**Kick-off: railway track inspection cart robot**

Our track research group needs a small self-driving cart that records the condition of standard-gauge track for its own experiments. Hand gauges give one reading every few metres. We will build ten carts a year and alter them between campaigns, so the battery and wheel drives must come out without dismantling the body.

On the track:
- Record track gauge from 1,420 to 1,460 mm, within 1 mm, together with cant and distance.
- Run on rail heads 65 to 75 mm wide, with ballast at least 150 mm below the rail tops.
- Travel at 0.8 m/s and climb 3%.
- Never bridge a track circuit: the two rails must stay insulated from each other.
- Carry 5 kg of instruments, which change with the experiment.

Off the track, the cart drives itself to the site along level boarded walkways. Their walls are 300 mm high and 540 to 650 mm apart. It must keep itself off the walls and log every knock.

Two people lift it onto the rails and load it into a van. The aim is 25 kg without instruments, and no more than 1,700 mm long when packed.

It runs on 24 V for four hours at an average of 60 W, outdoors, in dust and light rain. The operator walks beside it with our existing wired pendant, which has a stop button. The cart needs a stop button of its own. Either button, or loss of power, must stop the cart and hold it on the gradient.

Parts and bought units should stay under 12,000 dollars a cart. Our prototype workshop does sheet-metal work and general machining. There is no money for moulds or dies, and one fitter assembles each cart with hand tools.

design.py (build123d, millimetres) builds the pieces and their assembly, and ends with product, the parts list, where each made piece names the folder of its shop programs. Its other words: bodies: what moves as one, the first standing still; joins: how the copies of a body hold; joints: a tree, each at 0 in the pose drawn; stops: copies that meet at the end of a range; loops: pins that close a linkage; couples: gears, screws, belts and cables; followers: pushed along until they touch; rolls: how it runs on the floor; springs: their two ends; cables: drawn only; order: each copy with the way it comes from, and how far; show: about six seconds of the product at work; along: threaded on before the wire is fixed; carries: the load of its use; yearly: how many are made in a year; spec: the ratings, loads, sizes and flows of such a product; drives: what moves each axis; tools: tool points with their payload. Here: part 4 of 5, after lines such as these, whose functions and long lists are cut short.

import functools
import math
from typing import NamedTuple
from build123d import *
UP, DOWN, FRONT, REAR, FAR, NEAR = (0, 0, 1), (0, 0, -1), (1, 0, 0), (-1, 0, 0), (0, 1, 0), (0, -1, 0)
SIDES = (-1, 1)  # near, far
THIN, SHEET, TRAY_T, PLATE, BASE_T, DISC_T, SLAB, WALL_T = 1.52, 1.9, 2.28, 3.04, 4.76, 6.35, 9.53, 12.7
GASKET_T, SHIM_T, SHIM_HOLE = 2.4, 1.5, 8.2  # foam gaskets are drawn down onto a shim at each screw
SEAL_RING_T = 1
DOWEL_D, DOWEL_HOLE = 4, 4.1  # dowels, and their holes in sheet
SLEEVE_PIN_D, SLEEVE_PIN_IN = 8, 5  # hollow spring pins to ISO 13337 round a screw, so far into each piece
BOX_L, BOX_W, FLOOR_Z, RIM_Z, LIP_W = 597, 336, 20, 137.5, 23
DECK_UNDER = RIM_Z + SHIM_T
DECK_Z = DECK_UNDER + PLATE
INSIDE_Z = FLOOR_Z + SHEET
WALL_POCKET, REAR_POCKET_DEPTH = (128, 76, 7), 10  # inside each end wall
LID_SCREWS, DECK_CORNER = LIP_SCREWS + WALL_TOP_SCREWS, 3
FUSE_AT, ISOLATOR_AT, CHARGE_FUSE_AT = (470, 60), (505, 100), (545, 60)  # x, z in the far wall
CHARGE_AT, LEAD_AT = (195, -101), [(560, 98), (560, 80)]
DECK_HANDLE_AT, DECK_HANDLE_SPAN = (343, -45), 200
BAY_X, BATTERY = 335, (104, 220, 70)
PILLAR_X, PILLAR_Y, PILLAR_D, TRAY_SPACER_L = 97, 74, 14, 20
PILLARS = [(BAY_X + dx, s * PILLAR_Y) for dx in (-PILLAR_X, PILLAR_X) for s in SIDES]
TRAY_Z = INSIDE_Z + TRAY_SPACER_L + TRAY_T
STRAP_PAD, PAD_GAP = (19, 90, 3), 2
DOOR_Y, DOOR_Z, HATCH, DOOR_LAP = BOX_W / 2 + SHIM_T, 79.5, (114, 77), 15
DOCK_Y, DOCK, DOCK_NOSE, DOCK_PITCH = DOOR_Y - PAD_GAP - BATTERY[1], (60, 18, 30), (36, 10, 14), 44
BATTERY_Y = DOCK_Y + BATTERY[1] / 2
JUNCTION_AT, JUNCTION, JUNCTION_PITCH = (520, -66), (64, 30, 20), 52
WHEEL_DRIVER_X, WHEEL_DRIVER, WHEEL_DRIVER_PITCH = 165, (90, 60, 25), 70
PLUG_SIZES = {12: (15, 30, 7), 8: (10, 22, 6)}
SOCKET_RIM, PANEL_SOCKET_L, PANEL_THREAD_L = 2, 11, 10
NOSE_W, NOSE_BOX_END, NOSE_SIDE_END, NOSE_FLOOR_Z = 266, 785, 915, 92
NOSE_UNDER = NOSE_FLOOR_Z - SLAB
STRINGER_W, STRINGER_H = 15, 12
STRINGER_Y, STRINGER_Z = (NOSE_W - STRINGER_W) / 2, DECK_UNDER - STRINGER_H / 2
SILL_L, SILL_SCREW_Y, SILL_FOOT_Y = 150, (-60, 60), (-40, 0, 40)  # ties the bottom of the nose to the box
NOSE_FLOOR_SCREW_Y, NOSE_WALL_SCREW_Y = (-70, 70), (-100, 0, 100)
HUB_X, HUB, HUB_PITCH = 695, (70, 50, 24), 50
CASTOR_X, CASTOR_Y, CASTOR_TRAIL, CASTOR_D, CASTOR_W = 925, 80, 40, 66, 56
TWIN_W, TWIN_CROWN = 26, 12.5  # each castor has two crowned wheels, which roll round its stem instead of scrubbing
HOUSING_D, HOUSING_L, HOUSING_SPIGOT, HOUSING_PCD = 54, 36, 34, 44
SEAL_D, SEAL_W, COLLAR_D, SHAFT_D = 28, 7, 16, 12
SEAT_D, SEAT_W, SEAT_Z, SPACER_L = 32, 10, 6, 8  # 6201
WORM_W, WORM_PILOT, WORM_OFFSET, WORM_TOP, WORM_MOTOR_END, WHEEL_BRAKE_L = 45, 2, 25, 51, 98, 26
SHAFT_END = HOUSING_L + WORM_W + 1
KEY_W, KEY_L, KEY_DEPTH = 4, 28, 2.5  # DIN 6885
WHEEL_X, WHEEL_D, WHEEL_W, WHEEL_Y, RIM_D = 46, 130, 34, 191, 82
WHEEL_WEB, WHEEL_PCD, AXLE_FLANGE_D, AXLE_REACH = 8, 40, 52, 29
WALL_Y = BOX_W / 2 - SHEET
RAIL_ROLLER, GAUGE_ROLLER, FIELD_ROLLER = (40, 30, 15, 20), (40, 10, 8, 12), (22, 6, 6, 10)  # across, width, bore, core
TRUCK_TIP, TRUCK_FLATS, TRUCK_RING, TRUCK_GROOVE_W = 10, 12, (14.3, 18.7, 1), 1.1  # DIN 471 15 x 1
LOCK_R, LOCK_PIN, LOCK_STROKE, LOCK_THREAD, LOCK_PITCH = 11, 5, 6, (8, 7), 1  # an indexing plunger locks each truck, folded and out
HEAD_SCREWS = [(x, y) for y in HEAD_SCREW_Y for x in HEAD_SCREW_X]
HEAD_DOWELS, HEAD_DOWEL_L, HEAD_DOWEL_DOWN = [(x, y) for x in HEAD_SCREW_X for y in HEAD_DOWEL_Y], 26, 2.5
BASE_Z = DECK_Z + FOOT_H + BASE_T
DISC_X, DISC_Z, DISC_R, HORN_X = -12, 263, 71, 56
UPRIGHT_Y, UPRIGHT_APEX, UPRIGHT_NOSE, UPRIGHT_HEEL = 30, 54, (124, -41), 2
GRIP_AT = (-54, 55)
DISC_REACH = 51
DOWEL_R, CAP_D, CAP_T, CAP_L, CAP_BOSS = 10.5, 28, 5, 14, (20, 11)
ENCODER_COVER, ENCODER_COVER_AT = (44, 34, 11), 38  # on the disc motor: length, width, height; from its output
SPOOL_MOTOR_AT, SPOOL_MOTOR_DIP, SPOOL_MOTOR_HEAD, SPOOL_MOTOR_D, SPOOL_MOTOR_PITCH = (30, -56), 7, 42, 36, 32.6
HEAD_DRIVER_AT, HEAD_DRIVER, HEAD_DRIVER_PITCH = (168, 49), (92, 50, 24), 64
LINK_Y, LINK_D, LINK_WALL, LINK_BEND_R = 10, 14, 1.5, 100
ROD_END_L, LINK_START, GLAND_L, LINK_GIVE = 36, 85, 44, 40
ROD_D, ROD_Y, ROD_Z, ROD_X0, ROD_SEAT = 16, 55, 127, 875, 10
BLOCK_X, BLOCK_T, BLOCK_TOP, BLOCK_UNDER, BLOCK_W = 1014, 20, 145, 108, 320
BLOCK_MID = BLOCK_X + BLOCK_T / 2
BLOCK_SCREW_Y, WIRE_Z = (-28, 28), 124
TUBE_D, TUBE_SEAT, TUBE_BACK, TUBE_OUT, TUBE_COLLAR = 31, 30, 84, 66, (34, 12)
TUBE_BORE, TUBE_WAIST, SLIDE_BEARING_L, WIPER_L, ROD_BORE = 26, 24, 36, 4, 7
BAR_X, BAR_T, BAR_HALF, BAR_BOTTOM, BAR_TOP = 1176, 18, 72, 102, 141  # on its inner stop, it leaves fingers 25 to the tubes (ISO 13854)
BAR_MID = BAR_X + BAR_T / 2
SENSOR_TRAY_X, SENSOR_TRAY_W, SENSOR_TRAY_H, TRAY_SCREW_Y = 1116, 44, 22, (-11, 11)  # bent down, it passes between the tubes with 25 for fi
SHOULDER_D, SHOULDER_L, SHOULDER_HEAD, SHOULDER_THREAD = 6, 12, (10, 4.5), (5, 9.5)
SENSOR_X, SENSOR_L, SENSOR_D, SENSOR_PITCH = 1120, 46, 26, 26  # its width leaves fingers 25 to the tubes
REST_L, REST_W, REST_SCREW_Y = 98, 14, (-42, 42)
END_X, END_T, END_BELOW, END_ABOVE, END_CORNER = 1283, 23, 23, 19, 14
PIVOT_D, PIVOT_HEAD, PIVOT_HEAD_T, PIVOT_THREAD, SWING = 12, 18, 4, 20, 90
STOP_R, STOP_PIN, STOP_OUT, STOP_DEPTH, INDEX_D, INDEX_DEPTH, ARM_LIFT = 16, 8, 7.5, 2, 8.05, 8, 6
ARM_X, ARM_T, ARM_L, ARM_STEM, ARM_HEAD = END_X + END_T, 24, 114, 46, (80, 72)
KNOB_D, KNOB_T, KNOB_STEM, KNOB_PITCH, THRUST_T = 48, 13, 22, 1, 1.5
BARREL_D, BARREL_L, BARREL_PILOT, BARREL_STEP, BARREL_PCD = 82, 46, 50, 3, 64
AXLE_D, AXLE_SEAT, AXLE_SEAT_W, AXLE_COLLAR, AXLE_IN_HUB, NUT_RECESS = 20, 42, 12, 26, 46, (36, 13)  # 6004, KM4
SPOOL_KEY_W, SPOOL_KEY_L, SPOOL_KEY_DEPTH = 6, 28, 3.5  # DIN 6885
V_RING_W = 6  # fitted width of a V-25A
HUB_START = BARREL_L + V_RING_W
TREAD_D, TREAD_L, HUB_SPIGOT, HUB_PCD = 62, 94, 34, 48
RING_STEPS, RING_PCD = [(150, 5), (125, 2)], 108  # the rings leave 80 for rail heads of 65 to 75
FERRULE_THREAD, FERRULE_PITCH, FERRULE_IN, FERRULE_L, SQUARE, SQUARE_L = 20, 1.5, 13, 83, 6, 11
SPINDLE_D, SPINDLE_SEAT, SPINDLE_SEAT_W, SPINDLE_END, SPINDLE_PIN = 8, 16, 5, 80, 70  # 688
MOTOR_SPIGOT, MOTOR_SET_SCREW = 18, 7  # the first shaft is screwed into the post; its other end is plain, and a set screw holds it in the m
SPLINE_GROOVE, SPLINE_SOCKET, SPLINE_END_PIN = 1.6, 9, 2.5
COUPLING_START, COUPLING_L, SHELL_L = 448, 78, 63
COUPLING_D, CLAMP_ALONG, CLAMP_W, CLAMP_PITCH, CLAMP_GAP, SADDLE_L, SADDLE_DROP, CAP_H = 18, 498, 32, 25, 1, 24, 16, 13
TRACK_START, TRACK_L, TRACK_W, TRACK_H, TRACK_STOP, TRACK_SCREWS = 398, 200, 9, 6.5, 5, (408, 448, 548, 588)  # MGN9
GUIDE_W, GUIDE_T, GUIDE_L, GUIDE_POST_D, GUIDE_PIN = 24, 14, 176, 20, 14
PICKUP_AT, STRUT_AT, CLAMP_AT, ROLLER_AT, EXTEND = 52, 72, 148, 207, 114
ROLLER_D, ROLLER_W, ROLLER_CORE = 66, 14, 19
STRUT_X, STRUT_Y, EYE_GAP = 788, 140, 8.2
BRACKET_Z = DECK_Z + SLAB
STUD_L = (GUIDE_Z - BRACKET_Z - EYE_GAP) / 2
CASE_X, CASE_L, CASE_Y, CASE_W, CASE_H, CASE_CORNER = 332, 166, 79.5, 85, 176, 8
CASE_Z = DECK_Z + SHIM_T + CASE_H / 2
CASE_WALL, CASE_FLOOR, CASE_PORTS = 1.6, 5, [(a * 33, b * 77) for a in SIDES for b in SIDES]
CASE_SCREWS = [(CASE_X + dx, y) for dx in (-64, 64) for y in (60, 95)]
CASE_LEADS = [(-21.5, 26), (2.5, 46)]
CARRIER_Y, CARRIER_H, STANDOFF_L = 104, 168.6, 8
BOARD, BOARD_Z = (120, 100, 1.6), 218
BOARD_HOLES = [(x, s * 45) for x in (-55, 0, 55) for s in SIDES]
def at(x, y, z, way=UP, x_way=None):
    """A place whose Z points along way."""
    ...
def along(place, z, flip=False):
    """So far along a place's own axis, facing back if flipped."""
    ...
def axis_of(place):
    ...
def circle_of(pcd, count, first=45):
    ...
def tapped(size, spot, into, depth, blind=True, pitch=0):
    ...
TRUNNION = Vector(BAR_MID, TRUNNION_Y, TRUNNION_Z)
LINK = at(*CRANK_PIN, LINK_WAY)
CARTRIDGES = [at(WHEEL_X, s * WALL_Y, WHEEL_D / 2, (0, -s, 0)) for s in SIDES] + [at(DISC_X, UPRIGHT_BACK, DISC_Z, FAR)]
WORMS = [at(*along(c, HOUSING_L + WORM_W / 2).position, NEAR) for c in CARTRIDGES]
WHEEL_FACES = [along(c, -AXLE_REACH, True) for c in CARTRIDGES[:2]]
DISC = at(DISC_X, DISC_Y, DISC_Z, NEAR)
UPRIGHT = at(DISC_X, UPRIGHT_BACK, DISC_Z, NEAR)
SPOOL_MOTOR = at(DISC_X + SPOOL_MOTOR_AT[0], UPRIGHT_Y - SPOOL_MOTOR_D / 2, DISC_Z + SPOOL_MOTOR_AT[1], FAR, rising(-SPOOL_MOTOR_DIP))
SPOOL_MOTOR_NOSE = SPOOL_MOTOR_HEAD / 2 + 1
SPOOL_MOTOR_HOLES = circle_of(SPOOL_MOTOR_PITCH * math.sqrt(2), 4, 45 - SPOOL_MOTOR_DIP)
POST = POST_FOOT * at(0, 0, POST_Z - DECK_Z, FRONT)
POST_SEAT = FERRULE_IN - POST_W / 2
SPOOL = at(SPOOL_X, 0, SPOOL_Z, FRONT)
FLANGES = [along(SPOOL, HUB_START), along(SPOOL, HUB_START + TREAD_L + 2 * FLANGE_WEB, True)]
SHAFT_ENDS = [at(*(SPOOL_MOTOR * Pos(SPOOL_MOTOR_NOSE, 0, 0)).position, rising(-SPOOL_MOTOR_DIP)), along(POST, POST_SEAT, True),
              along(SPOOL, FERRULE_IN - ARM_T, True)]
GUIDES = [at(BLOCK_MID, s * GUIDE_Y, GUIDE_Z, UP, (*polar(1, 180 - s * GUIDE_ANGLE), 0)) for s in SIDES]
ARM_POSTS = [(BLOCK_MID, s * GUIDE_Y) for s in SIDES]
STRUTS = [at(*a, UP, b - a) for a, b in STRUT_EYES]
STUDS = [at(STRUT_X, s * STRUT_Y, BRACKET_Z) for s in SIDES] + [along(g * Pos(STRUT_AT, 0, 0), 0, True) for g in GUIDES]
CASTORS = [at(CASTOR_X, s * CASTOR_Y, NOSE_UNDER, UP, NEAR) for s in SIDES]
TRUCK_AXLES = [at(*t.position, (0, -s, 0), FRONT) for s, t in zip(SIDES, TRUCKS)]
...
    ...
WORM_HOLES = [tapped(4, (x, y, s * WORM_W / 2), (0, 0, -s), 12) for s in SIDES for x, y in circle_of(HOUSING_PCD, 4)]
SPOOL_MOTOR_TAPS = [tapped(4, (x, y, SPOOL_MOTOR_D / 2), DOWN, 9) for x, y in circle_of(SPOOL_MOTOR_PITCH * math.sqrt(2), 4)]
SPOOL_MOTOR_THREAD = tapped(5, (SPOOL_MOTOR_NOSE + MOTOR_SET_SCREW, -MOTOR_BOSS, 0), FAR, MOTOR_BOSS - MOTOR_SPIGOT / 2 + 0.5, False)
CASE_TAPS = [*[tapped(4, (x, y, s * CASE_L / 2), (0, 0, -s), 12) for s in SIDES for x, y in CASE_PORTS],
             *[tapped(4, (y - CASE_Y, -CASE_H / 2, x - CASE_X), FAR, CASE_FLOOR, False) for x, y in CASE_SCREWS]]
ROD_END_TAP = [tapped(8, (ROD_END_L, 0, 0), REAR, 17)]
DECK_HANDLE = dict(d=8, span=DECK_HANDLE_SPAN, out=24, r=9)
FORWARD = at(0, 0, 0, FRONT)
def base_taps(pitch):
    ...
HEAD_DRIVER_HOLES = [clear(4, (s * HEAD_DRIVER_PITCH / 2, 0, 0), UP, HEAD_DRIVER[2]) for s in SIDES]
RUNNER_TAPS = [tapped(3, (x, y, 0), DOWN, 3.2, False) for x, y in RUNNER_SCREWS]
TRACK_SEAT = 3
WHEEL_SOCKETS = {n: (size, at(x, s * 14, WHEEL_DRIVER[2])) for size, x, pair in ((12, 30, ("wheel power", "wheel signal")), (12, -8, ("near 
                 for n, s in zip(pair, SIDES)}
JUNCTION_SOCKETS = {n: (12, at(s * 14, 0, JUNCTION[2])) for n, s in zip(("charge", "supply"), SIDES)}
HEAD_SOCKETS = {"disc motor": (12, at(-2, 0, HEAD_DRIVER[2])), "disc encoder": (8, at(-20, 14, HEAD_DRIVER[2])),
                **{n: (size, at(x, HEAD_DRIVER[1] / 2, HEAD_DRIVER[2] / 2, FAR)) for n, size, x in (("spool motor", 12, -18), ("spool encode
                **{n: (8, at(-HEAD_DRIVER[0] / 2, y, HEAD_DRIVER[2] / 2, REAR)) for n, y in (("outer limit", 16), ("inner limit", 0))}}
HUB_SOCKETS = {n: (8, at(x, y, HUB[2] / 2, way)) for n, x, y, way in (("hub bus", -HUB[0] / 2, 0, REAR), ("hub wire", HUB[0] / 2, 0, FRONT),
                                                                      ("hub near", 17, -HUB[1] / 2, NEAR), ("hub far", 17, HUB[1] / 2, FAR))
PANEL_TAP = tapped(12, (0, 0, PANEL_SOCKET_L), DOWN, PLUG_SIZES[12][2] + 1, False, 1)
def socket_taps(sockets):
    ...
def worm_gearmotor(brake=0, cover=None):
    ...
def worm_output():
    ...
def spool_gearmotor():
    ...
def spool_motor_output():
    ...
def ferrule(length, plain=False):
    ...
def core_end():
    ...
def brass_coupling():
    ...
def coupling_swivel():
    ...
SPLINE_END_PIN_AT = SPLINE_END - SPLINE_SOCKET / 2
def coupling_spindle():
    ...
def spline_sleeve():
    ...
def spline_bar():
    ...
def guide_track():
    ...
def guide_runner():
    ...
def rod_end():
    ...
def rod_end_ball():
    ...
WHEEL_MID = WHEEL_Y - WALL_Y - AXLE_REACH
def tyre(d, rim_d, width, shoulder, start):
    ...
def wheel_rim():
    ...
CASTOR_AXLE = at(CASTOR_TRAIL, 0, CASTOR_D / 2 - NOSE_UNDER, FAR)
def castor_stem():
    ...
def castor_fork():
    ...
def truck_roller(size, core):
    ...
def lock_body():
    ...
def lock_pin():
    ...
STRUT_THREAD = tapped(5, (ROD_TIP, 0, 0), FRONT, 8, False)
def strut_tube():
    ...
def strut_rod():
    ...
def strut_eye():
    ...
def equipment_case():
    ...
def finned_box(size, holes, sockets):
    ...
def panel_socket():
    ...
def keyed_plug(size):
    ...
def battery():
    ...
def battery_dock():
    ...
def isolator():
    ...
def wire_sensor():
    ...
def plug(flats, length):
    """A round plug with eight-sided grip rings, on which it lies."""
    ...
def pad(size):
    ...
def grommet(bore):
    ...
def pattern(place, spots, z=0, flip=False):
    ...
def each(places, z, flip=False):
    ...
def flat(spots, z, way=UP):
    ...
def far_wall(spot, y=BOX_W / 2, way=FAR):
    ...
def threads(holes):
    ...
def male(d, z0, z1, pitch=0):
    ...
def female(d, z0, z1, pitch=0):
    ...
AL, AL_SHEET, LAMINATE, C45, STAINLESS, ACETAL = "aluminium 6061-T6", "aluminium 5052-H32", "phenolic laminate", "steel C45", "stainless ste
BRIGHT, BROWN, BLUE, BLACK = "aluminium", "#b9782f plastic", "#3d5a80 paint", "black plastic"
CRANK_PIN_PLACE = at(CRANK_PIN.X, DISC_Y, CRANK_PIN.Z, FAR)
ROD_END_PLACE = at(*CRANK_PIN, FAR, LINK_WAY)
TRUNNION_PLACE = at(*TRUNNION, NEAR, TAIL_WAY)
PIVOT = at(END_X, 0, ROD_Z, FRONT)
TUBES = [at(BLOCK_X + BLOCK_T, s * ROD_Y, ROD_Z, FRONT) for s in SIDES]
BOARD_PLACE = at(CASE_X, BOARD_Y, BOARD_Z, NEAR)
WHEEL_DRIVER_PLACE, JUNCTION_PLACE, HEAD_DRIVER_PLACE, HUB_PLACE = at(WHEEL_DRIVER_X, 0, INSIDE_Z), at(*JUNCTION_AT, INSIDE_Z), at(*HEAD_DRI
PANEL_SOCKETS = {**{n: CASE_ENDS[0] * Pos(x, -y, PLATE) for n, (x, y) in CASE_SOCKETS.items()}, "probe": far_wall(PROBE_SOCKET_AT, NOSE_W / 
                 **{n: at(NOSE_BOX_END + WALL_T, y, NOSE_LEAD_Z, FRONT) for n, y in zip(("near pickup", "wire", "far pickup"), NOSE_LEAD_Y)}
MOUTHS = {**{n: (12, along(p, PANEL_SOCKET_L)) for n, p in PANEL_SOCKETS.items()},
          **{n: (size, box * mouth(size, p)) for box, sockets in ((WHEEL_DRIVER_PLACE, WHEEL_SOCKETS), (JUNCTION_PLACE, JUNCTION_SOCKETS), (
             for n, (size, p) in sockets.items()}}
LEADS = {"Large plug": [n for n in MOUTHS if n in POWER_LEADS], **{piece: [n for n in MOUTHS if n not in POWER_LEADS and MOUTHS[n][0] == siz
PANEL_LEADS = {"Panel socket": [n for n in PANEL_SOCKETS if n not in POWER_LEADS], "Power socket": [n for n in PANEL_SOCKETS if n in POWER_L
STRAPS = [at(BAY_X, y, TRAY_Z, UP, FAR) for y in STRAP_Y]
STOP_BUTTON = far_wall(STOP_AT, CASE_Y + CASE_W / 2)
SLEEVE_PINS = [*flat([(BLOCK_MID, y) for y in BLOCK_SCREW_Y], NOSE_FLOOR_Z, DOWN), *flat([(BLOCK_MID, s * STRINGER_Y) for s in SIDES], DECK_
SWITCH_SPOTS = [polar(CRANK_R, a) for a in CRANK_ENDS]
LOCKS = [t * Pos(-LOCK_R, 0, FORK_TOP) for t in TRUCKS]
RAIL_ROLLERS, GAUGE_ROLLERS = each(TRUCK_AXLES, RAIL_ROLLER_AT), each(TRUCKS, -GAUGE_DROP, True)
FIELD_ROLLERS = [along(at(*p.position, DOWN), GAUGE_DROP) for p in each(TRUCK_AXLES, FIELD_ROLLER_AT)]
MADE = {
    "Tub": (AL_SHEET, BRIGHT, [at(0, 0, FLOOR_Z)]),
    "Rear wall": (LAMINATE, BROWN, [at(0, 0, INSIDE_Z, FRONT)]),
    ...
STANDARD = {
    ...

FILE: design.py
    "Cleat screw": ("ISO7380 M4x20", [at(BOX_L, y, z, FRONT) for y, z in CLEAT_SCREWS]),
    "Stringer screw": ("ISO4762 M5x25", [at(BOX_L - WALL_T, s * STRINGER_Y, STRINGER_Z, REAR) for s in SIDES]),
    "Nose floor screw": ("ISO7380 M4x16", [at(BOX_L - WALL_T + WALL_POCKET[2], y, NOSE_FLOOR_Z - SLAB / 2, REAR) for y in NOSE_FLOOR_SCREW_Y]),
    "Side screw": ("ISO7380 M4x12", [far_wall(spot, s * (NOSE_W / 2 + SHEET), (0, s, 0)) for s in SIDES for spot in SIDE_SCREWS]),
    "Nose wall screw": ("ISO7380 M4x12", flat(NOSE_BOTTOM_SCREWS, FLOOR_Z, DOWN)),
    "Sill screw": ("ISO4762 M5x20", [at(BOX_L - WALL_T, y, INSIDE_Z + STRINGER_W / 2, REAR) for y in SILL_SCREW_Y]),
    "Sill foot screw": ("ISO7380 M4x8", flat(SILL_FOOT_SCREWS, FLOOR_Z, DOWN)),
    "Hub screw": ("ISO7380 M4x8", flat(HUB_SCREWS, FLOOR_Z, DOWN)),
    "Rail screw": ("ISO7380 M4x12", flat(RAIL_SCREWS, DECK_Z)),
    "Rail end screw": ("ISO7380 M5x30", flat([(BLOCK_MID, s * STRINGER_Y) for s in SIDES], DECK_Z)),
    "Block screw": ("ISO7380 M5x25", flat([(BLOCK_MID, y) for y in BLOCK_SCREW_Y], NOSE_UNDER, DOWN)),
    "Castor washer": ("ISO7089 M10", each(CASTORS, SLAB)),
    "Castor nut": ("ISO4035 M10", each(CASTORS, SLAB + 2)),
    "Wire anchor": ("ISO7380 M4x8", [at(BLOCK_X + BLOCK_T, 0, WIRE_Z, FRONT)]),
    "Wheel drive screw": ("ISO4762 M4x45", [p for c in CARTRIDGES[:2] for p in pattern(c, circle_of(HOUSING_PCD, 4), -SHEET, True)]),
    "Disc drive screw": ("ISO4762 M4x55", pattern(CARTRIDGES[2], circle_of(HOUSING_PCD, 4), -SLAB, True)),
    "Shaft end screw": ("ISO4762 M5x16", each(CARTRIDGES, SHAFT_END + 4)),
    "Wheel bolt": ("ISO7380 M5x16", [p for w in WHEEL_FACES for p in pattern(w, circle_of(WHEEL_PCD, 6, 0), WHEEL_WEB)]),
    "Head nut": ("CLINCH M5", flat(WEB_SCREWS, DECK_UNDER - THIN, DOWN) + flat(HEAD_SCREWS[2:], DECK_UNDER, DOWN)),
    "Head screw": ("ISO4017 M5x35", flat(HEAD_SCREWS, BASE_Z)),  # a spanner reaches them under the spool motor
    "Head dowel": (f"ISO2338 {DOWEL_D}x{HEAD_DOWEL_L}", flat(HEAD_DOWELS, DECK_Z - HEAD_DOWEL_DOWN)),
    "Upright screw": ("ISO10642 M5x16", flat(UPRIGHT_SCREWS, BASE_Z - BASE_T, DOWN)),
    "Head driver screw": ("ISO7380 M4x30", flat(HEAD_DRIVER_SCREWS, BASE_Z + HEAD_DRIVER[2])),
    "Switch nut": ("ISO4035 M8x1", pattern(UPRIGHT, SWITCH_SPOTS, 0, True)),
    "Spool motor screw": ("ISO4762 M4x16", pattern(UPRIGHT * Pos(*SPOOL_MOTOR_AT, 0), SPOOL_MOTOR_HOLES, 0, True)),
    "Ferrule screw": ("ISO4026 M5x8", [SPOOL_MOTOR * at(SPOOL_MOTOR_NOSE + MOTOR_SET_SCREW, 0.03 - MOTOR_SPIGOT / 2 - 8, 0, NEAR)]),
    "Disc dowel": ("ISO2338 4x10", pattern(DISC, [(s * DOWEL_R, 0) for s in SIDES], -DISC_FLANGE_T)),
    "Disc screw": ("ISO4762 M6x16", [along(DISC, DISC_T + CAP_T)]),
    "Rim screw": ("ISO7380 M3x10", pattern(DISC, RIM_SCREWS, DISC_T)),
    "Crank pin screw": ("ISO7380 M6x16", [along(CRANK_PIN_PLACE, -DISC_T, True)]),
    "Crank nut": ("ISO4032 M8", [along(CRANK_PIN_PLACE, CRANK_BODY + BALL_W)]),
    "Jam nut": ("ISO4035 M8", [along(LINK, ROD_END_L)]),
    "Trunnion screw": ("ISO4026 M6x8", [along(TRUNNION_PLACE, LINK_D / 2 + 8)]),
    "Trunnion clip": ("DIN6799 6", [along(at(*TRUNNION, NEAR, UP), CLIP_Z - 0.72)]),
    "Rod set screw": ("ISO4026 M6x6", [at(BAR_MID, s * ROD_Y, ROD_Z + ROD_D / 2 + 5.99) for s in SIDES]),
    "Tray screw": ("ISO7380 M4x10", flat([(BAR_MID, y) for y in TRAY_SCREW_Y], BAR_BOTTOM - SHEET, DOWN)),
    "Sensor screw": ("ISO7380 M4x8", flat([(x, 0) for x in SENSOR_SCREW_X], BAR_BOTTOM - SHEET, DOWN)),
    "Rod stud": ("ROD M8x40", [at(ARM_X + 10, -ROD_Y, ROD_Z, FRONT)]),
    "Rod washer": ("ISO7089 M8", [at(ARM_X, -ROD_Y, ROD_Z, FRONT)]),
    "Dome nut": ("DIN1587 M8", [at(ARM_X + 1.6, -ROD_Y, ROD_Z, FRONT)]),
    "Rod screw": ("ISO10642 M8x30", [at(ARM_X - 0.1, ROD_Y, ROD_Z, FRONT)]),
    "Stop dowel": (f"ISO2338 {STOP_PIN}x20", pattern(PIVOT, STOP_SPOTS, END_T - STOP_OUT)),
    "Knob screw": ("ISO4762 M4x10", [along(PIVOT, PIVOT_L + 1)]),
    "Housing screw": ("ISO4762 M6x30", pattern(SPOOL, circle_of(BARREL_PCD, 4), COUNTERBORE[1] - ARM_T, True)),
    "Axle screw": ("ISO4762 M8x20", [along(SPOOL, HUB_START + HUB_SEAT + 4)]),
    "Flange screw": ("ISO10642 M5x12", [p for f in FLANGES for p in pattern(f, circle_of(HUB_PCD, 4), 0.1, True)]),

    "Ring screw": ("ISO7380 M3x10", [p for f in FLANGES for p in pattern(f, circle_of(RING_PCD, 4), 0, True)]),
    "Post screw": ("ISO4762 M5x10", flat(POST_SCREWS, DECK_UNDER, DOWN)),
    "Bearer screw": ("ISO10642 M5x16", flat(BEARER_SCREWS, BLOCK_TOP + BASE_T - 0.1)),
    "Track screw": ("ISO4762 M3x8", pattern(TRACK, [(x, 0) for x in TRACK_SCREWS], TRACK_SEAT)),
    "Runner screw": ("ISO4762 M3x6", pattern(SADDLE, RUNNER_SCREWS, SADDLE_FLOOR)),
    "Cap screw": ("ISO4762 M3x20", pattern(SADDLE, CLAMP_SCREWS, SADDLE_DROP + CAP_H)),
    "Arm post screw": ("ISO4762 M8x45", flat(ARM_POSTS, BLOCK_UNDER, DOWN)),
    "Arm screw": ("ISO7380 M6x12", each(GUIDES, JOURNAL_L + 1)),
    "Extension washer": ("ISO7089 M6", [r * Pos(CLAMP_AT - ROLLER_AT, 0, 0) for r in ROLLERS]),
    "Extension screw": ("ISO4762 M6x20", [r * Pos(CLAMP_AT - ROLLER_AT, 0, 1.6) for r in ROLLERS]),
    "Roller screw": ("ISO4762 M8x35", each(ROLLERS, ROLLER_CORE)),
    "Bracket screw": ("ISO7380 M5x20", flat(BRACKET_SCREWS, BRACKET_Z)),
    "Stud washer": ("ISO7089 M6", each(STUDS, STUD_L + EYE_GAP)),
    "Stud nut": ("ISO10511 M6", each(STUDS, STUD_L + EYE_GAP + 1.6)),
    "Case screw": ("ISO7380 M4x10", flat(CASE_SCREWS, DECK_UNDER, DOWN)),
    "Case end screw": ("ISO7380 M4x12", [p for e in CASE_ENDS for p in pattern(e, CASE_PORTS, PLATE)]),
    "Standoff": ("STANDOFF M3x8", pattern(BOARD_PLACE, BOARD_HOLES, -STANDOFF_L)),
    "Board screw": ("ISO7380 M3x6", pattern(BOARD_PLACE, BOARD_HOLES, BOARD[2])),
}

WHEEL_MOTOR = "worm gear motor 24 V 60 W 30:1 with spring brake and encoder, hollow output 12"  # 150 rpm and 2.1 N m at the wheel
DISC_MOTOR = "worm gear motor 24 V 30 W 300:1 with encoder, self-locking, hollow output 12"  # 10 rpm and 12 N m at the disc: 42% efficient, so it locks
SPOOL_DRIVE = "right-angle planetary gear motor 24 V 80 W 20:1 with spring brake and encoder"  # 300 rpm and 2 N m at the spool
FLEXIBLE = "flexible shaft with end fittings, core 8, casing 16, one end free to turn"
WHEEL, CASTOR, ROLLER = "rubber wheel 130 x 34, six holes on 40", "twin-wheel swivel castor 66 x 56, crowned polyurethane treads, ball-bearing swivel, M10 stem", "polyurethane roller 66 x 14 with sealed bearings"
STRUT, SPLINE, ROD_END = "spring strut 6/15, 60 N preload, 22 N/mm, stroke 15, with eyes", "telescopic ball spline shaft 8, 7 N m", "rod end M8 female, bore 8"
STOP, SENSOR = "latching emergency stop button 22 mm 24 V 3 A, two positively opening contacts", "draw-wire position sensor 150 mm 5 V, 26 wide"
POWER_INSERT, SIGNAL_INSERT, SMALL_INSERT = "L-coded, 4 contacts and FE, 16 A", "A-coded, 12 contacts, 1.5 A", "A-coded, 6 contacts, 1.5 A"
BALL_GUIDE = "miniature ball guide MGN9H, stainless, rail 200 with end stops"
TRUCK_ROLLER = "acetal roller {} x {} on sealed stainless ball bearings, bore {}"  # they insulate the cart from the second rail
TRUCK_LOCK = "stainless indexing plunger M8 x 1 with spring, pin 5, stroke 6"


def unit(bought, finish, material, grams, places, thread=(), **more):
    return {"bought": bought, "finish": finish, "material": material, "grams": grams, **({"threads": list(thread)} if thread else {}), **more}, places


FERRULE_MALE = male(FERRULE_THREAD, 5, FERRULE_IN, FERRULE_PITCH)
UNITS = {
    "Wheel motor": unit(WHEEL_MOTOR, "#26282c paint", "aluminium", 850, WORMS[:2], threads(WORM_HOLES)),
    "Wheel motor output": unit(WHEEL_MOTOR, "steel", "steel", 70, WORMS[:2]),
    "Disc motor": unit(DISC_MOTOR, "#26282c paint", "aluminium", 790, WORMS[2:], threads(WORM_HOLES)),
    "Disc motor output": unit(DISC_MOTOR, "steel", "steel", 70, WORMS[2:]),
    "Spool motor": unit(SPOOL_DRIVE, "#26282c paint", "steel", 700, [SPOOL_MOTOR], threads([*SPOOL_MOTOR_TAPS, SPOOL_MOTOR_THREAD])),
    "Spool motor output": unit(SPOOL_DRIVE, "steel", "steel", 15, SHAFT_ENDS[:1]),
    "Drive bearing outer": ({"bought": "BEARING 6201"}, [along(c, z) for c in CARTRIDGES for z in (SEAT_Z, SEAT_Z + SEAT_W + SPACER_L)]),
    "Drive bearing inner": ({"bought": "BEARING 6201"}, [along(c, z) for c in CARTRIDGES for z in (SEAT_Z, SEAT_Z + SEAT_W + SPACER_L)]),
    "Spool bearing outer": ({"bought": "BEARING 6004"}, [along(SPOOL, z) for z in (-BARREL_STEP, SEAT_END - AXLE_SEAT_W)]),
    "Spool bearing inner": ({"bought": "BEARING 6004"}, [along(SPOOL, z) for z in (-BARREL_STEP, SEAT_END - AXLE_SEAT_W)]),
    "Post bearing outer": ({"bought": "BEARING 688"}, [along(POST, z) for z in (POST_SEAT, POST_BORE_END - SPINDLE_SEAT_W)]),
    "Post bearing inner": ({"bought": "BEARING 688"}, [along(POST, z) for z in (POST_SEAT, POST_BORE_END - SPINDLE_SEAT_W)]),
    "Shaft seal": unit("lip seal 16 x 28 x 7", "black rubber", "rubber NBR", 5, each(CARTRIDGES, -SPIGOT_L)),
    "V-ring": unit("V-ring seal V-25A", "black rubber", "rubber NBR", 2, [along(SPOOL, BARREL_L)]),
    "Drive key": unit("parallel key DIN 6885 AB 4 x 4 x 28", "steel", "steel", 3, [c * Pos(SHAFT_D / 2 - KEY_DEPTH, 0, SHAFT_END - KEY_L) for c in CARTRIDGES]),
    "Spool key": unit("parallel key DIN 6885 A 6 x 6 x 28", "steel", "steel", 7, [SPOOL * Pos(AXLE_D / 2 - SPOOL_KEY_DEPTH, 0, SPOOL_KEY_AT)]),
    "Shaft end washer": unit("heavy washer 5.3 x 17 x 3", "zinc steel", "steel", 5, each(CARTRIDGES, SHAFT_END + 1)),
    "Axle washer": unit("heavy washer DIN 6340 8.4 x 23 x 4", "zinc steel", "steel", 11, [along(SPOOL, HUB_START + HUB_SEAT)]),
    "Arm washer": unit("washer DIN 440 6.6 x 22 x 2", "stainless steel", "stainless steel", 5, each(GUIDES, JOURNAL_L - 1)),
    "Thrust washer": unit("steel-backed PTFE thrust washer 10 x 20 x 1.5", "steel", "steel", 2.7, [along(PIVOT, END_T + ARM_T)]),
    "Knob washer": unit("washer DIN 9021 4.3 x 12 x 1", "stainless steel", "stainless steel", 0.8, [along(PIVOT, PIVOT_L)]),
    "Gasket shim": unit("shim ring DIN 988 4 x 8 x 1.5", "stainless steel", "stainless steel", 0.4,
                        [*flat(LID_SCREWS, RIM_Z), *flat(CASE_SCREWS, DECK_Z), *[p for e in CASE_ENDS for p in pattern(e, CASE_PORTS, -SHIM_T)], *pattern(DOOR, DOOR_SCREWS, -SHIM_T),
                         *[p for c in COVERS for p in pattern(c, COVER_SCREWS, -SHIM_T)]]),
    "Hanger washer": unit("sealing ring DIN 7603 8 x 12 x 1", BRIGHT, "aluminium", 0.2, flat(PILLARS, DECK_Z)),
    "Tray spacer": unit("spacer 5.3 x 10 x 20", BRIGHT, "aluminium", 3, flat(PILLARS, INSIDE_Z)),
    "Strap pad": unit("self-adhesive foam tape 19 x 3", "black rubber", "foam", 1, [*each(STRAPS, BATTERY[2] + PAD_GAP, True), at(BAY_X, DOOR_Y, TRAY_Z + 52, NEAR, UP)]),
    "Locknut": unit("locknut KM4 M20 x 1", "steel", "steel", 19, [along(SPOOL, -BARREL_STEP - 6)], female(AXLE_D, 0, 6, 1)),
    "Spindle circlip": unit("snap ring SW 8 x 0.8, without lugs", "blackened steel", "spring steel", 0.2, [along(POST, CIRCLIP_Z + 0.05)], flexible=True),
    "Link pin": unit("spring pin ISO 8752 3 x 14", "steel", "spring steel", 0.5, [along(LINK, LINK_PIN_AT) * FORWARD]),
    "Spline pin": unit("spring pin ISO 8752 3 x 20", "steel", "spring steel", 0.7, [along(POST, SPINDLE_PIN) * FORWARD]),
    "Spline end pin": unit("spring pin ISO 8752 2.5 x 12", "steel", "spring steel", 0.3, [along(POST, SPLINE_END_PIN_AT) * FORWARD]),
    "Post pin": unit("spring pin ISO 8752 4 x 10", "steel", "spring steel", 0.6, flat(POST_DOWELS, DECK_UNDER + 0.1)),
    "Block sleeve": unit("light spring pin ISO 13337 8 x 10", "steel", "spring steel", 1.3, SLEEVE_PINS),
    "Shoulder screw": unit("shoulder screw ISO 7379 6 x 12, M5", "stainless steel", "stainless steel", 6, [at(BLOCK_MID, 0, NOSE_FLOOR_Z, DOWN)],
                           male(SHOULDER_THREAD[0], -SHOULDER_L, -SHOULDER_L - SHOULDER_THREAD[1])),
    "Slide bearing": unit("self-aligning linear ball bearing KS16 16 x 26 x 36", BLACK, "steel", 28, [along(t, z) for z in (WIPER_L - TUBE_BACK, TUBE_OUT - WIPER_L - SLIDE_BEARING_L) for t in TUBES]),
    "Rod wiper": unit("steel-cased wiper 16 x 26 x 4", "black rubber", "rubber NBR", 3, [*each(TUBES, WIPER_L - TUBE_BACK, True), *each(TUBES, TUBE_OUT - WIPER_L)]),
    "Guide track": unit(BALL_GUIDE, "stainless steel", "stainless steel", 76, [TRACK]),
    "Guide runner": unit(BALL_GUIDE, "stainless steel", "stainless steel", 26, [SADDLE], threads(RUNNER_TAPS)),
    "Arm bush": unit("flanged steel-backed PTFE bush 14 x 16 x 12", "steel", "steel", 6, GUIDES),
    "Pivot bush": unit("sintered bronze bush 12 x 16 x 22", "bronze", "sintered bronze", 14, [along(PIVOT, END_T + 0.5)]),
    "Tyre": unit(WHEEL, "black rubber", "rubber", 250, WHEEL_FACES),
    "Wheel rim": unit(WHEEL, "#a3262e plastic", "PA6-GF30", 80, WHEEL_FACES),
    "Castor stem": unit(CASTOR, "zinc steel", "steel", 60, CASTORS, male(10, 0, 18)),
    "Castor fork": unit(CASTOR, "zinc steel", "steel", 130, CASTORS),
    "Castor wheel": unit(CASTOR, "black rubber", "TPU", 70, [along(c * CASTOR_AXLE, s * (CASTOR_W - TWIN_W) / 2) for c in CASTORS for s in SIDES]),
    "Roller core": unit(ROLLER, "steel", "steel", 20, ROLLERS),
    "Roller hub": unit(ROLLER, "#c4c4be plastic", "PA6", 20, ROLLERS),
    "Roller tyre": unit(ROLLER, "#d8cf96 plastic", "TPU", 25, ROLLERS),
    **{f"{name} roller {part}": unit(TRUCK_ROLLER.format(*size), finish, material, g, places)
       for name, size, places, grams in (("Rail", RAIL_ROLLER, RAIL_ROLLERS, (18, 42)), ("Gauge", GAUGE_ROLLER, GAUGE_ROLLERS, (6, 20)), ("Field", FIELD_ROLLER, FIELD_ROLLERS, (3, 4)))
       for part, finish, material, g in zip(("core", "tyre"), ("stainless steel", BLACK), ("stainless steel", ACETAL), grams)},
    "Rail roller ring": unit("retaining ring DIN 471 15 x 1", "stainless steel", "stainless steel", 0.7, each(TRUCK_AXLES, TRUCK_GROOVE + 0.05), flexible=True),
    "Field roller spacer": unit("spacer 6.3 x 12 x 25", BRIGHT, "aluminium", 5.5, each(FIELD_ROLLERS, TRUCK_FLATS / 2 - GAUGE_DROP)),
    "Fork pin": unit("spring pin ISO 8752 4 x 10", "steel", "spring steel", 0.6, [at(0, y, z, FRONT) for y, z in TRUCK_PINS]),
    "Truck lock": unit(TRUCK_LOCK, "stainless steel", "stainless steel", 3.2, LOCKS, male(LOCK_THREAD[0], 0, -LOCK_THREAD[1], LOCK_PITCH)),
    "Truck lock pin": unit(TRUCK_LOCK, BLACK, "stainless steel", 9, LOCKS),
    "Strut tube": unit(STRUT, "black paint", "steel", 50, STRUTS),
    "Strut rod": unit(STRUT, "chrome", "steel", 20, STRUTS, [{**threads([STRUT_THREAD._replace(depth=6.5)])[0], "male": True}]),
    "Strut eye": unit(STRUT, "zinc steel", "steel", 11, STRUTS, threads([STRUT_THREAD])),
    "Rod end": unit(ROD_END, "zinc steel", "steel", 36, [ROD_END_PLACE], threads(ROD_END_TAP)),
    "Rod end ball": unit(ROD_END, "steel", "steel", 10, [ROD_END_PLACE]),
    "Motor ferrule": unit(FLEXIBLE, "zinc steel", "steel", 90, SHAFT_ENDS[:1]),
    "Ferrule": unit(FLEXIBLE, "zinc steel", "steel", 90, SHAFT_ENDS[1:2], FERRULE_MALE),
    "Short ferrule": unit(FLEXIBLE, "zinc steel", "steel", 20, SHAFT_ENDS[2:], FERRULE_MALE),
    "Core end": unit(FLEXIBLE, "steel", "steel", 11, SHAFT_ENDS),
    "Brass coupling": unit(FLEXIBLE, "brass", "brass", 105, [along(POST, COUPLING_START)]),
    "Coupling swivel": unit(FLEXIBLE, "brass", "brass", 43, [along(POST, COUPLING_START)]),
    "Coupling spindle": unit(FLEXIBLE, "steel", "steel", 35, [along(POST, COUPLING_START)]),
    "Spline sleeve": unit(SPLINE, "steel", "steel", 135, [POST]),
    "Spline bar": unit(SPLINE, "steel", "steel", 90, [POST]),
    "Head grip": unit("rubber-covered handle 11 x 130 with M6 stud", "black rubber", "steel", 45, [at(DISC_X + GRIP_AT[0], UPRIGHT_Y + SLAB / 2, DISC_Z + GRIP_AT[1], REAR)], male(6, 0, -12)),
    "Deck handle": unit("bow handle 8 x 200, tapped M4", BRIGHT, "aluminium", 32, [at(*DECK_HANDLE_AT, DECK_Z)], threads(handle_holes(DECK_HANDLE_SPAN, 4))),
    "Thumb screw": unit("knurled thumb screw M4 x 12, head 20", "stainless steel", "stainless steel", 12, flat([(BAR_MID, y) for y in REST_SCREW_Y], BAR_TOP + BASE_T), male(4, 0, -12)),
    "Balance weight": unit("stick-on balance weight 15 g", "zinc steel", "zinc", 15, [FLANGES[0] * Pos(0, RING_PCD / 2 + 2, 0) * Rot(180, 0, 0)]),
    "Equipment case": unit("extruded aluminium case 85 x 176 x 166", "#e6e6e2 paint", "aluminium", 620, [at(CASE_X, CASE_Y, CASE_Z, FRONT)], threads(CASE_TAPS)),
    "Grommet": unit("rubber grommet 3.5 x 8", "black rubber", "rubber EPDM", 0.5, pattern(CASE_ENDS[1], CASE_LEADS) + flat(LEAD_AT, DECK_UNDER)),
    "Battery": unit("plug-in lithium-ion pack 24 V 12 Ah with protection board, thermistor, 20 A fuse and a blocking diode at its charge contact", "#2f5d9e plastic", "ABS", 1950,
                    [at(BAY_X, BATTERY_Y, TRAY_Z)]),
    "Battery dock": unit("blade connector dock for the pack, 24 V 30 A", BLACK, "PBT-GF30", 30, [at(BAY_X, DOCK_Y - DOCK[1] / 2, TRAY_Z)], threads(base_taps(DOCK_PITCH))),
    "Fuse holder": unit("panel fuse holder with 15 A fuse", BLACK, "PBT-GF30", 12, [far_wall(FUSE_AT)], male(12, 0, -10, 1.5)),
    "Charge fuse holder": unit("panel fuse holder with 5 A fuse", BLACK, "PBT-GF30", 12, [far_wall(CHARGE_FUSE_AT)], male(12, 0, -10, 1.5)),
    "Isolator": unit("toggle switch 24 V 20 A, battery isolator", BLACK, "PBT-GF30", 30, [far_wall(ISOLATOR_AT, WALL_Y)], male(12, 0, 11, 1.5)),
    "Junction block": unit("terminal block 24 V 16 A with two M12 power sockets", BLACK, "PBT-GF30", 35, [JUNCTION_PLACE], threads(base_taps(JUNCTION_PITCH) + socket_taps(JUNCTION_SOCKETS))),
    "Stop button": unit(STOP, "#c8201c plastic", "PA6", 40, [STOP_BUTTON], male(22, 0, -14, 1.5)),
    "Stop button nut": unit("ring nut M22 x 1.5", BLACK, "PA6", 3, [along(STOP_BUTTON, -CASE_WALL, True)], female(22, 0, 6, 1.5)),
    "Wheel driver": unit("dual motor driver 24 V 2 x 10 A with brake outputs and encoder inputs", BRIGHT, "aluminium", 150, [WHEEL_DRIVER_PLACE], threads(base_taps(WHEEL_DRIVER_PITCH) + socket_taps(WHEEL_SOCKETS))),
    "Head driver": unit("potted dual motor driver 24 V 2 x 10 A with brake output, encoder and limit inputs", BRIGHT, "aluminium", 150, [HEAD_DRIVER_PLACE], threads(socket_taps(HEAD_SOCKETS))),
    "Sensor hub": unit("potted four-port sensor hub 5 V IP67 with two-axis inclinometer", BLACK, "ABS", 70, [HUB_PLACE], threads(base_taps(HUB_PITCH) + socket_taps(HUB_SOCKETS))),
    **{piece: unit(f"panel socket M12 {kind}, with lead, IP67, 24 V", "chrome", "brass", 9, [PANEL_SOCKETS[n] for n in PANEL_LEADS[piece]], male(12, 0, -PANEL_THREAD_L, 1.5) + threads([PANEL_TAP]))
       for piece, kind in (("Panel socket", SIGNAL_INSERT), ("Power socket", POWER_INSERT))},
    **{piece: unit(f"cable plug M{size} {kind}, IP67, 24 V", BLACK, "PA6", grams, [MOUTHS[n][1] for n in LEADS[piece]], male(size, 0, -PLUG_SIZES[size][2], 1))
       for piece, size, kind, grams in (("Large plug", 12, POWER_INSERT, 10), ("Signal plug", 12, SIGNAL_INSERT, 10), ("Small plug", 8, SMALL_INSERT, 4))},
    "Limit switch": unit("inductive proximity sensor M8 x 1, 24 V, range 2", "stainless steel", "stainless steel", 10,
                         pattern(UPRIGHT, SWITCH_SPOTS, DISC_REACH - CRANK_TIP - SWITCH_GAP, True), male(8, 0, 30, 1)),
    "Wire sensor": unit(SENSOR, BLACK, "ABS", 70, [at(SENSOR_X, 0, BAR_BOTTOM)], threads([tapped(4, (x - SENSOR_X, 0, 0), UP, 9) for x in SENSOR_SCREW_X])),
    "Wire sensor nose": unit(SENSOR, "chrome", "aluminium", 6, [at(SENSOR_X, 0, WIRE_Z, REAR)]),
    "Arm pickup": unit("accelerometer 5 V with M5 stud", BLACK, "stainless steel", 6, [along(g * Pos(PICKUP_AT, 0, 0), 0, True) for g in GUIDES], male(5, 0, -7)),
    "Deck plug": unit("round cable plug MIL-DTL-26482 12-10, 10 contacts, 24 V 7.5 A", "#5f6349 paint", "aluminium", 55, PLUGS),  # the charger's insert is keyed W, the pendant's N
    "Probe plug": unit("shielded probe plug 5 V", "chrome", "brass", 45, [PROBE_PLUG]),
}
PLACES = {**{n: v[2] for n, v in MADE.items()}, **{n: v[1] for n, v in {**STANDARD, **UNITS}.items()}}


def copies(name, shape=None):
    shape = shape or standard(STANDARD[name][0])
    return [place * shape for place in PLACES[name]]


if __name__ == "__main__":
    assembly = Compound(children=[
        *copies("Tub", make_tub()),  # Tub
        *copies("Rear wall", make_rear_wall()),  # Rear wall
        *copies("Front wall", make_front_wall()),  # Front wall
        *copies("Lid gasket", make_lid_gasket()),  # Lid gasket
        *copies("Deck", make_deck()),  # Deck
        *copies("Rear handle", make_rear_handle()),  # Rear handle
        *copies("Side handle", make_side_handle()),  # Side handle
        *copies("Battery tray", make_battery_tray()),  # Battery tray
        *copies("Battery strap", make_battery_strap()),  # Battery strap
        *copies("Pillar", make_pillar()),  # Pillar
        *copies("Nose tub", make_nose_tub()),  # Nose tub
        *copies("Stringer", make_stringer()),  # Stringer
        *copies("Nose floor", make_nose_floor()),  # Nose floor
        *copies("Nose wall", make_nose_wall()),  # Nose wall
        *copies("Bearing housing", make_bearing_housing()),  # Bearing housing
        *copies("Bearing spacer", make_bearing_spacer()),  # Bearing spacer
        *copies("Wheel axle", make_wheel_axle()),  # Wheel axle
        *copies("Disc shaft", make_disc_shaft()),  # Disc shaft
        *copies("Head foot", make_head_foot()),  # Head foot
        *copies("Head base", make_head_base()),  # Head base
        *copies("Head upright", make_head_upright()),  # Head upright
        *copies("Head band", make_head_band()),  # Head band
        *copies("Crank disc", make_crank_disc()),  # Crank disc
        *copies("Disc rim", make_disc_rim()),  # Disc rim
        *copies("Disc cap", make_disc_cap()),  # Disc cap
        *copies("Crank pin", make_crank_pin()),  # Crank pin
        *copies("Link tube", make_link_tube()),  # Link tube
        *copies("Link plunger", make_link_plunger()),  # Link plunger
        *copies("Link gland", make_link_gland()),  # Link gland
        *copies("Link spring", make_link_spring()),  # Link spring
        *copies("Spring seat", make_spring_seat()),  # Spring seat

        *copies("Link tip", make_link_tip()),  # Link tip
        *copies("Trunnion", make_trunnion()),  # Trunnion
        *copies("Cross block", make_cross_block()),  # Cross block
        *copies("Guide tube", make_guide_tube()),  # Guide tube
        *copies("Guide rod", make_guide_rod()),  # Guide rod
        *copies("Carriage bar", make_carriage_bar()),  # Carriage bar
        *copies("Sensor tray", make_sensor_tray()),  # Sensor tray
        *copies("Casing rest", make_casing_rest()),  # Casing rest
        *copies("End bar", make_end_bar()),  # End bar
        *copies("Pivot pin", make_pivot_pin()),  # Pivot pin
        *copies("Clamp knob", make_clamp_knob()),  # Clamp knob
        *copies("End arm", make_end_arm()),  # End arm
        *copies("Spool housing", make_spool_housing()),  # Spool housing
        *copies("Spool axle", make_spool_axle()),  # Spool axle
        *copies("Axle spacer", make_axle_spacer()),  # Axle spacer
        *copies("Spool hub", make_spool_hub()),  # Spool hub
        *copies("Spool flange", make_spool_flange()),  # Spool flange
        *copies("Wear ring", make_wear_ring()),  # Wear ring
        *copies("Shaft post", make_shaft_post()),  # Shaft post
        *copies("Spindle", make_spindle()),  # Spindle
        *copies("Spindle spacer", make_spindle_spacer()),  # Spindle spacer
        *copies("Arm post", make_arm_post()),  # Arm post
        *copies("Guide arm", make_guide_arm()),  # Guide arm
        *copies("Arm extension", make_arm_extension()),  # Arm extension
        *copies("Strut stud", make_strut_stud()),  # Strut stud
        *copies("Case end", make_case_end()),  # Case end
        *copies("Board carrier", make_board_carrier()),  # Board carrier
        *copies("Control board", make_control_board()),  # Control board
        *copies("Nose sill", make_nose_sill()),  # Nose sill
        *copies("Strut bracket", make_strut_bracket()),  # Strut bracket
        *copies("Strut sleeve", make_strut_sleeve()),  # Strut sleeve
        *copies("Case gasket", make_case_gasket()),  # Case gasket
        *copies("End gasket", make_end_gasket()),  # End gasket
        *copies("Case back", make_case_back()),  # Case back
        *copies("Battery door", make_battery_door()),  # Battery door
        *copies("Door gasket", make_door_gasket()),  # Door gasket
        *copies("Head web", make_head_web()),  # Head web
        *copies("Corner cleat", make_corner_cleat()),  # Corner cleat
        *copies("Link stem", make_link_stem()),  # Link stem
        *copies("Spring guide", make_spring_guide()),  # Spring guide
        *copies("Guide bearer", make_guide_bearer()),  # Guide bearer
        *copies("Coupling saddle", make_coupling_saddle()),  # Coupling saddle
        *copies("Coupling cap", make_coupling_cap()),  # Coupling cap
        *copies("Floor cover", make_floor_cover()),  # Floor cover
        *copies("Cover gasket", make_cover_gasket()),  # Cover gasket
        *copies("Truck fork", make_truck_fork()),  # Truck fork
        *copies("Truck axle", make_truck_axle()),  # Truck axle
        *copies("Kingpin", make_kingpin()),  # Kingpin
        *copies("Wheel motor", worm_gearmotor(WHEEL_BRAKE_L)),  # Wheel motor
        *copies("Wheel motor output", worm_output()),  # Wheel motor output
        *copies("Disc motor", worm_gearmotor(cover=ENCODER_COVER)),  # Disc motor
        *copies("Disc motor output", worm_output()),  # Disc motor output
        *copies("Spool motor", spool_gearmotor()),  # Spool motor
        *copies("Spool motor output", spool_motor_output()),  # Spool motor output
        *copies("Drive bearing outer", bearing_ring("6201", False)),  # Drive bearing outer
        *copies("Drive bearing inner", bearing_ring("6201", True)),  # Drive bearing inner
        *copies("Spool bearing outer", bearing_ring("6004", False)),  # Spool bearing outer
        *copies("Spool bearing inner", bearing_ring("6004", True)),  # Spool bearing inner
        *copies("Post bearing outer", bearing_ring("688", False)),  # Post bearing outer
        *copies("Post bearing inner", bearing_ring("688", True)),  # Post bearing inner
        *copies("Shaft seal", ring(COLLAR_D, SEAL_D, SEAL_W, edge=0.5)),  # Shaft seal
        *copies("V-ring", ring(AXLE_COLLAR - 1.2, 34, V_RING_W, edge=0.5)),  # V-ring
        *copies("Drive key", key(KEY_W, KEY_L, True)),  # Drive key
        *copies("Spool key", key(SPOOL_KEY_W, SPOOL_KEY_L)),  # Spool key
        *copies("Shaft end washer", ring(5.3, 17, 3)),  # Shaft end washer
        *copies("Axle washer", ring(8.4, 23, 4)),  # Axle washer
        *copies("Arm washer", ring(6.6, 22, 2)),  # Arm washer
        *copies("Thrust washer", ring(10.1, 20, THRUST_T)),  # Thrust washer
        *copies("Knob washer", ring(4.3, 12, 1)),  # Knob washer
        *copies("Gasket shim", ring(4.1, 8, SHIM_T)),  # Gasket shim
        *copies("Hanger washer", ring(8.2, 12, SEAL_RING_T)),  # Hanger washer
        *copies("Tray spacer", ring(5.3, 10, TRAY_SPACER_L, edge=0.3)),  # Tray spacer
        *copies("Strap pad", pad(STRAP_PAD)),  # Strap pad
        *copies("Locknut", locknut()),  # Locknut
        *copies("Spindle circlip", circlip()),  # Spindle circlip
        *copies("Link pin", turned([(3, 14)], start=-7)),  # Link pin
        *copies("Spline pin", turned([(3, 20)], start=-10)),  # Spline pin
        *copies("Spline end pin", turned([(SPLINE_END_PIN, 12)], start=-6)),  # Spline end pin
        *copies("Post pin", turned([(DOWEL_D, 10)])),  # Post pin
        *copies("Block sleeve", ring(6.5, SLEEVE_PIN_D, 2 * SLEEVE_PIN_IN - 0.2, 0.1 - SLEEVE_PIN_IN, 0.3)),  # Block sleeve
        *copies("Shoulder screw", shoulder_screw()),  # Shoulder screw
        *copies("Slide bearing", ring(ROD_D + 0.05, TUBE_BORE, SLIDE_BEARING_L, edge=0.5)),  # Slide bearing
        *copies("Rod wiper", ring(ROD_D, TUBE_BORE, WIPER_L, edge=0.5)),  # Rod wiper
        *copies("Guide track", guide_track()),  # Guide track
        *copies("Guide runner", guide_runner()),  # Guide runner
        *copies("Arm bush", flanged_bush(GUIDE_PIN, GUIDE_PIN + 2.02, 11, 22)),  # Arm bush
        *copies("Pivot bush", ring(PIVOT_D, 16.03, 22, edge=0.4)),  # Pivot bush
        *copies("Tyre", tyre(WHEEL_D, RIM_D, WHEEL_W, 10, WHEEL_MID - WHEEL_W / 2)),  # Tyre
        *copies("Wheel rim", wheel_rim()),  # Wheel rim
        *copies("Castor stem", castor_stem()),  # Castor stem
        *copies("Castor fork", castor_fork()),  # Castor fork
        *copies("Castor wheel", tyre(CASTOR_D, 8.1, TWIN_W, TWIN_CROWN, -TWIN_W / 2)),  # Castor wheel
        *copies("Roller core", turned([(16, 2), (14, ROLLER_CORE - 4), (16, 2)], [(8.1, ROLLER_CORE)], edge=0.3)),  # Roller core
        *copies("Roller hub", turned([(50, ROLLER_W)], [(24, 1.5), (14.1, ROLLER_W - 3), (24, 1.5)], 2.5)),  # Roller hub
        *copies("Roller tyre", tyre(ROLLER_D, 50, ROLLER_W, 6, 2.5)),  # Roller tyre
        *copies("Rail roller core", truck_roller(RAIL_ROLLER, True)),  # Rail roller core
        *copies("Rail roller tyre", truck_roller(RAIL_ROLLER, False)),  # Rail roller tyre
        *copies("Gauge roller core", truck_roller(GAUGE_ROLLER, True)),  # Gauge roller core
        *copies("Gauge roller tyre", truck_roller(GAUGE_ROLLER, False)),  # Gauge roller tyre
        *copies("Field roller core", truck_roller(FIELD_ROLLER, True)),  # Field roller core
        *copies("Field roller tyre", truck_roller(FIELD_ROLLER, False)),  # Field roller tyre
        *copies("Rail roller ring", circlip(*TRUCK_RING)),  # Rail roller ring
        *copies("Field roller spacer", ring(6.3, 12, FIELD_SPACER_L, edge=0.3)),  # Field roller spacer
        *copies("Fork pin", turned([(DOWEL_D, 10)], start=-5)),  # Fork pin
        *copies("Truck lock", lock_body()),  # Truck lock
        *copies("Truck lock pin", lock_pin()),  # Truck lock pin
        *copies("Strut tube", strut_tube()),  # Strut tube
        *copies("Strut rod", strut_rod()),  # Strut rod
        *copies("Strut eye", strut_eye()),  # Strut eye
        *copies("Rod end", rod_end()),  # Rod end
        *copies("Rod end ball", rod_end_ball()),  # Rod end ball
        *copies("Motor ferrule", ferrule(FERRULE_L, True)),  # Motor ferrule
        *copies("Ferrule", ferrule(FERRULE_L)),  # Ferrule
        *copies("Short ferrule", ferrule(FERRULE_IN + 4)),  # Short ferrule
        *copies("Core end", core_end()),  # Core end
        *copies("Brass coupling", brass_coupling()),  # Brass coupling
        *copies("Coupling swivel", coupling_swivel()),  # Coupling swivel
        *copies("Coupling spindle", coupling_spindle()),  # Coupling spindle
        *copies("Spline sleeve", spline_sleeve()),  # Spline sleeve
        *copies("Spline bar", spline_bar()),  # Spline bar
        *copies("Head grip", turned([(6, 12), (11, 130)], start=-12, edge=1)),  # Head grip
        *copies("Deck handle", bow(**DECK_HANDLE, size=4)),  # Deck handle
        *copies("Thumb screw", turned([(4, 12), (8, 2), (20, 3.5)], start=-12)),  # Thumb screw
        *copies("Balance weight", pad((26, 14, 6))),  # Balance weight
        *copies("Equipment case", equipment_case()),  # Equipment case
        *copies("Grommet", grommet(3.5)),  # Grommet
        *copies("Battery", battery()),  # Battery
        *copies("Battery dock", battery_dock()),  # Battery dock
        *copies("Fuse holder", turned([(12, 37), (16, 10)], start=-37)),  # Fuse holder
        *copies("Charge fuse holder", turned([(12, 37), (16, 10)], start=-37)),  # Charge fuse holder
        *copies("Isolator", isolator()),  # Isolator
        *copies("Junction block", finned_box(JUNCTION, base_taps(JUNCTION_PITCH), JUNCTION_SOCKETS)),  # Junction block
        *copies("Stop button", turned([(22, 48), (29, 6), (18, 8), (40, 12)], start=-48, edge=2)),  # Stop button
        *copies("Stop button nut", ring(22, 30, 6, edge=0.5)),  # Stop button nut
        *copies("Wheel driver", finned_box(WHEEL_DRIVER, base_taps(WHEEL_DRIVER_PITCH), WHEEL_SOCKETS)),  # Wheel driver
        *copies("Head driver", finned_box(HEAD_DRIVER, HEAD_DRIVER_HOLES, HEAD_SOCKETS)),  # Head driver
        *copies("Sensor hub", finned_box(HUB, base_taps(HUB_PITCH), HUB_SOCKETS)),  # Sensor hub
        *copies("Panel socket", panel_socket()),  # Panel socket
        *copies("Power socket", panel_socket()),  # Power socket
        *copies("Large plug", keyed_plug(12)),  # Large plug
        *copies("Signal plug", keyed_plug(12)),  # Signal plug
        *copies("Small plug", keyed_plug(8)),  # Small plug
        *copies("Limit switch", turned([(8, 30)])),  # Limit switch
        *copies("Wire sensor", wire_sensor()),  # Wire sensor
        *copies("Wire sensor nose", turned([(22, 8)], edge=2)),  # Wire sensor nose
        *copies("Arm pickup", turned([(5, 7), (10, 12)], start=-7)),  # Arm pickup
        *copies("Deck plug", plug(24, 96)),  # Deck plug
        *copies("Probe plug", plug(20, 84)),  # Probe plug
        *copies("Lip nut"),  # Lip nut
        *copies("Lip screw"),  # Lip screw
        *copies("Lid screw"),  # Lid screw
        *copies("Floor screw"),  # Floor screw
        *copies("Bonding screw"),  # Bonding screw
        *copies("Bonding nut"),  # Bonding nut
        *copies("Wheel driver screw"),  # Wheel driver screw
        *copies("Rear handle screw"),  # Rear handle screw
        *copies("Fork screw"),  # Fork screw
        *copies("Kingpin clip"),  # Kingpin clip
        *copies("Field roller screw"),  # Field roller screw
        *copies("Side handle screw"),  # Side handle screw
        *copies("Deck handle screw"),  # Deck handle screw
        *copies("Panel nut"),  # Panel nut
        *copies("Gland"),  # Gland
        *copies("Gland nut"),  # Gland nut
        *copies("Socket nut"),  # Socket nut
        *copies("Junction screw"),  # Junction screw
        *copies("Pillar screw"),  # Pillar screw
        *copies("Hanger screw"),  # Hanger screw
        *copies("Strap screw"),  # Strap screw
        *copies("Strap nut"),  # Strap nut
        *copies("Dock screw"),  # Dock screw
        *copies("Door nut"),  # Door nut
        *copies("Door screw"),  # Door screw
        *copies("Cover nut"),  # Cover nut
        *copies("Cover screw"),  # Cover screw
        *copies("Web nut"),  # Web nut
        *copies("Web screw"),  # Web screw
        *copies("Cleat screw"),  # Cleat screw
        *copies("Stringer screw"),  # Stringer screw
        *copies("Nose floor screw"),  # Nose floor screw
        *copies("Side screw"),  # Side screw
        *copies("Nose wall screw"),  # Nose wall screw
        *copies("Sill screw"),  # Sill screw
        *copies("Sill foot screw"),  # Sill foot screw
        *copies("Hub screw"),  # Hub screw
        *copies("Rail screw"),  # Rail screw
        *copies("Rail end screw"),  # Rail end screw
        *copies("Block screw"),  # Block screw
        *copies("Castor washer"),  # Castor washer
        *copies("Castor nut"),  # Castor nut
        *copies("Wire anchor"),  # Wire anchor
        *copies("Wheel drive screw"),  # Wheel drive screw
        *copies("Disc drive screw"),  # Disc drive screw
        *copies("Shaft end screw"),  # Shaft end screw
        *copies("Wheel bolt"),  # Wheel bolt
        *copies("Head nut"),  # Head nut
        *copies("Head screw"),  # Head screw
        *copies("Head dowel"),  # Head dowel
        *copies("Upright screw"),  # Upright screw
        *copies("Head driver screw"),  # Head driver screw
        *copies("Switch nut"),  # Switch nut
        *copies("Spool motor screw"),  # Spool motor screw
        *copies("Ferrule screw"),  # Ferrule screw
        *copies("Disc dowel"),  # Disc dowel
        *copies("Disc screw"),  # Disc screw
        *copies("Rim screw"),  # Rim screw
        *copies("Crank pin screw"),  # Crank pin screw
        *copies("Crank nut"),  # Crank nut
        *copies("Jam nut"),  # Jam nut
        *copies("Trunnion screw"),  # Trunnion screw
        *copies("Trunnion clip"),  # Trunnion clip
        *copies("Rod set screw"),  # Rod set screw
        *copies("Tray screw"),  # Tray screw
        *copies("Sensor screw"),  # Sensor screw
        *copies("Rod stud"),  # Rod stud
        *copies("Rod washer"),  # Rod washer
        *copies("Dome nut"),  # Dome nut
        *copies("Rod screw"),  # Rod screw
        *copies("Stop dowel"),  # Stop dowel
        *copies("Knob screw"),  # Knob screw
        *copies("Housing screw"),  # Housing screw
        *copies("Axle screw"),  # Axle screw
        *copies("Flange screw"),  # Flange screw
        *copies("Ring screw"),  # Ring screw
        *copies("Post screw"),  # Post screw
        *copies("Bearer screw"),  # Bearer screw
        *copies("Track screw"),  # Track screw
        *copies("Runner screw"),  # Runner screw
        *copies("Cap screw"),  # Cap screw
        *copies("Arm post screw"),  # Arm post screw
        *copies("Arm screw"),  # Arm screw
        *copies("Extension washer"),  # Extension washer
        *copies("Extension screw"),  # Extension screw
        *copies("Roller screw"),  # Roller screw
        *copies("Bracket screw"),  # Bracket screw
        *copies("Stud washer"),  # Stud washer
        *copies("Stud nut"),  # Stud nut
        *copies("Case screw"),  # Case screw
        *copies("Case end screw"),  # Case end screw
        *copies("Standoff"),  # Standoff
        *copies("Board screw"),  # Board screw
    ])


# ---------------------------------------------------------------- bodies, joints, cables and order of assembly

def named(*items):
    """Copies by name: "Tyre" gives all of them, ("Tyre", 1, 2) those with these numbers."""
    return [f"{n[0]}-{k}" for n in [(i, *range(1, len(PLACES[i]) + 1)) if isinstance(i, str) else i for i in items] for k in n[1:]]


def turning_with(k):
    """What turns with the shaft of the k-th worm drive."""
    return named(("Drive bearing inner", 2 * k - 1, 2 * k), *[(n, k) for n in ("Bearing spacer", "Drive key", "Shaft end washer", "Shaft end screw")])


BODIES = {
    "frame": ["Tub-1"],
    "crank": turning_with(3) + named("Disc shaft", "Disc motor output", "Crank disc", "Disc rim", "Rim screw", "Disc cap", "Disc screw", "Disc dowel",
                                     "Crank pin", "Crank pin screw", "Crank nut", "Rod end ball"),
    "rod end": named("Rod end", "Jam nut", "Link plunger", "Link stem"),
    "rear spring guide": named(("Spring guide", 1)),
    "front spring guide": named(("Spring guide", 2)),
    "link": named("Link tube", "Link gland", "Link spring", "Spring seat", "Link pin", "Link tip", "Trunnion", "Trunnion screw", "Trunnion clip"),
    "outrigger": named("Guide rod", "Carriage bar", "Rod set screw", "Sensor tray", "Tray screw", "Wire sensor", "Wire sensor nose", "Sensor screw", "Casing rest", "Thumb screw",
                       "End bar", "Rod stud", "Rod washer", "Dome nut", "Rod screw", "Pivot pin", "Knob washer", "Knob screw"),
    "knob": named("Clamp knob"),
    "end arm": named("End arm", "Pivot bush", "Thrust washer", "Stop dowel", "Spool housing", "Housing screw", "Spool bearing outer", "Short ferrule"),
    "spool": named("Spool axle", "Spool bearing inner", "Axle spacer", "Locknut", "V-ring", "Spool key", "Spool hub", "Axle washer", "Axle screw", "Spool flange", "Flange screw",
                   "Wear ring", "Ring screw", "Balance weight", ("Core end", 3)),
    "spool motor": named("Spool motor output", ("Core end", 1)),
    "spindle": named("Spindle", "Post bearing inner", "Spindle circlip", "Spline sleeve", "Spline pin", ("Core end", 2)),
    "spline": named("Spline bar", "Coupling spindle", "Spline end pin"),
    "coupling": named("Brass coupling", "Guide runner", "Coupling saddle", "Runner screw", "Coupling cap", "Cap screw"),
    "casing swivel": named("Coupling swivel"),
}


def joint(name, kind, on, moves, place, axis=None, span=None, **more):
    return {"name": name, "type": kind, "on": on, "moves": moves, "at": list(place.position), "axis": list(axis or axis_of(place)), **({"range": list(span)} if span else {}), **more}


KNOB_TURN = 360 * ARM_LIFT / KNOB_PITCH
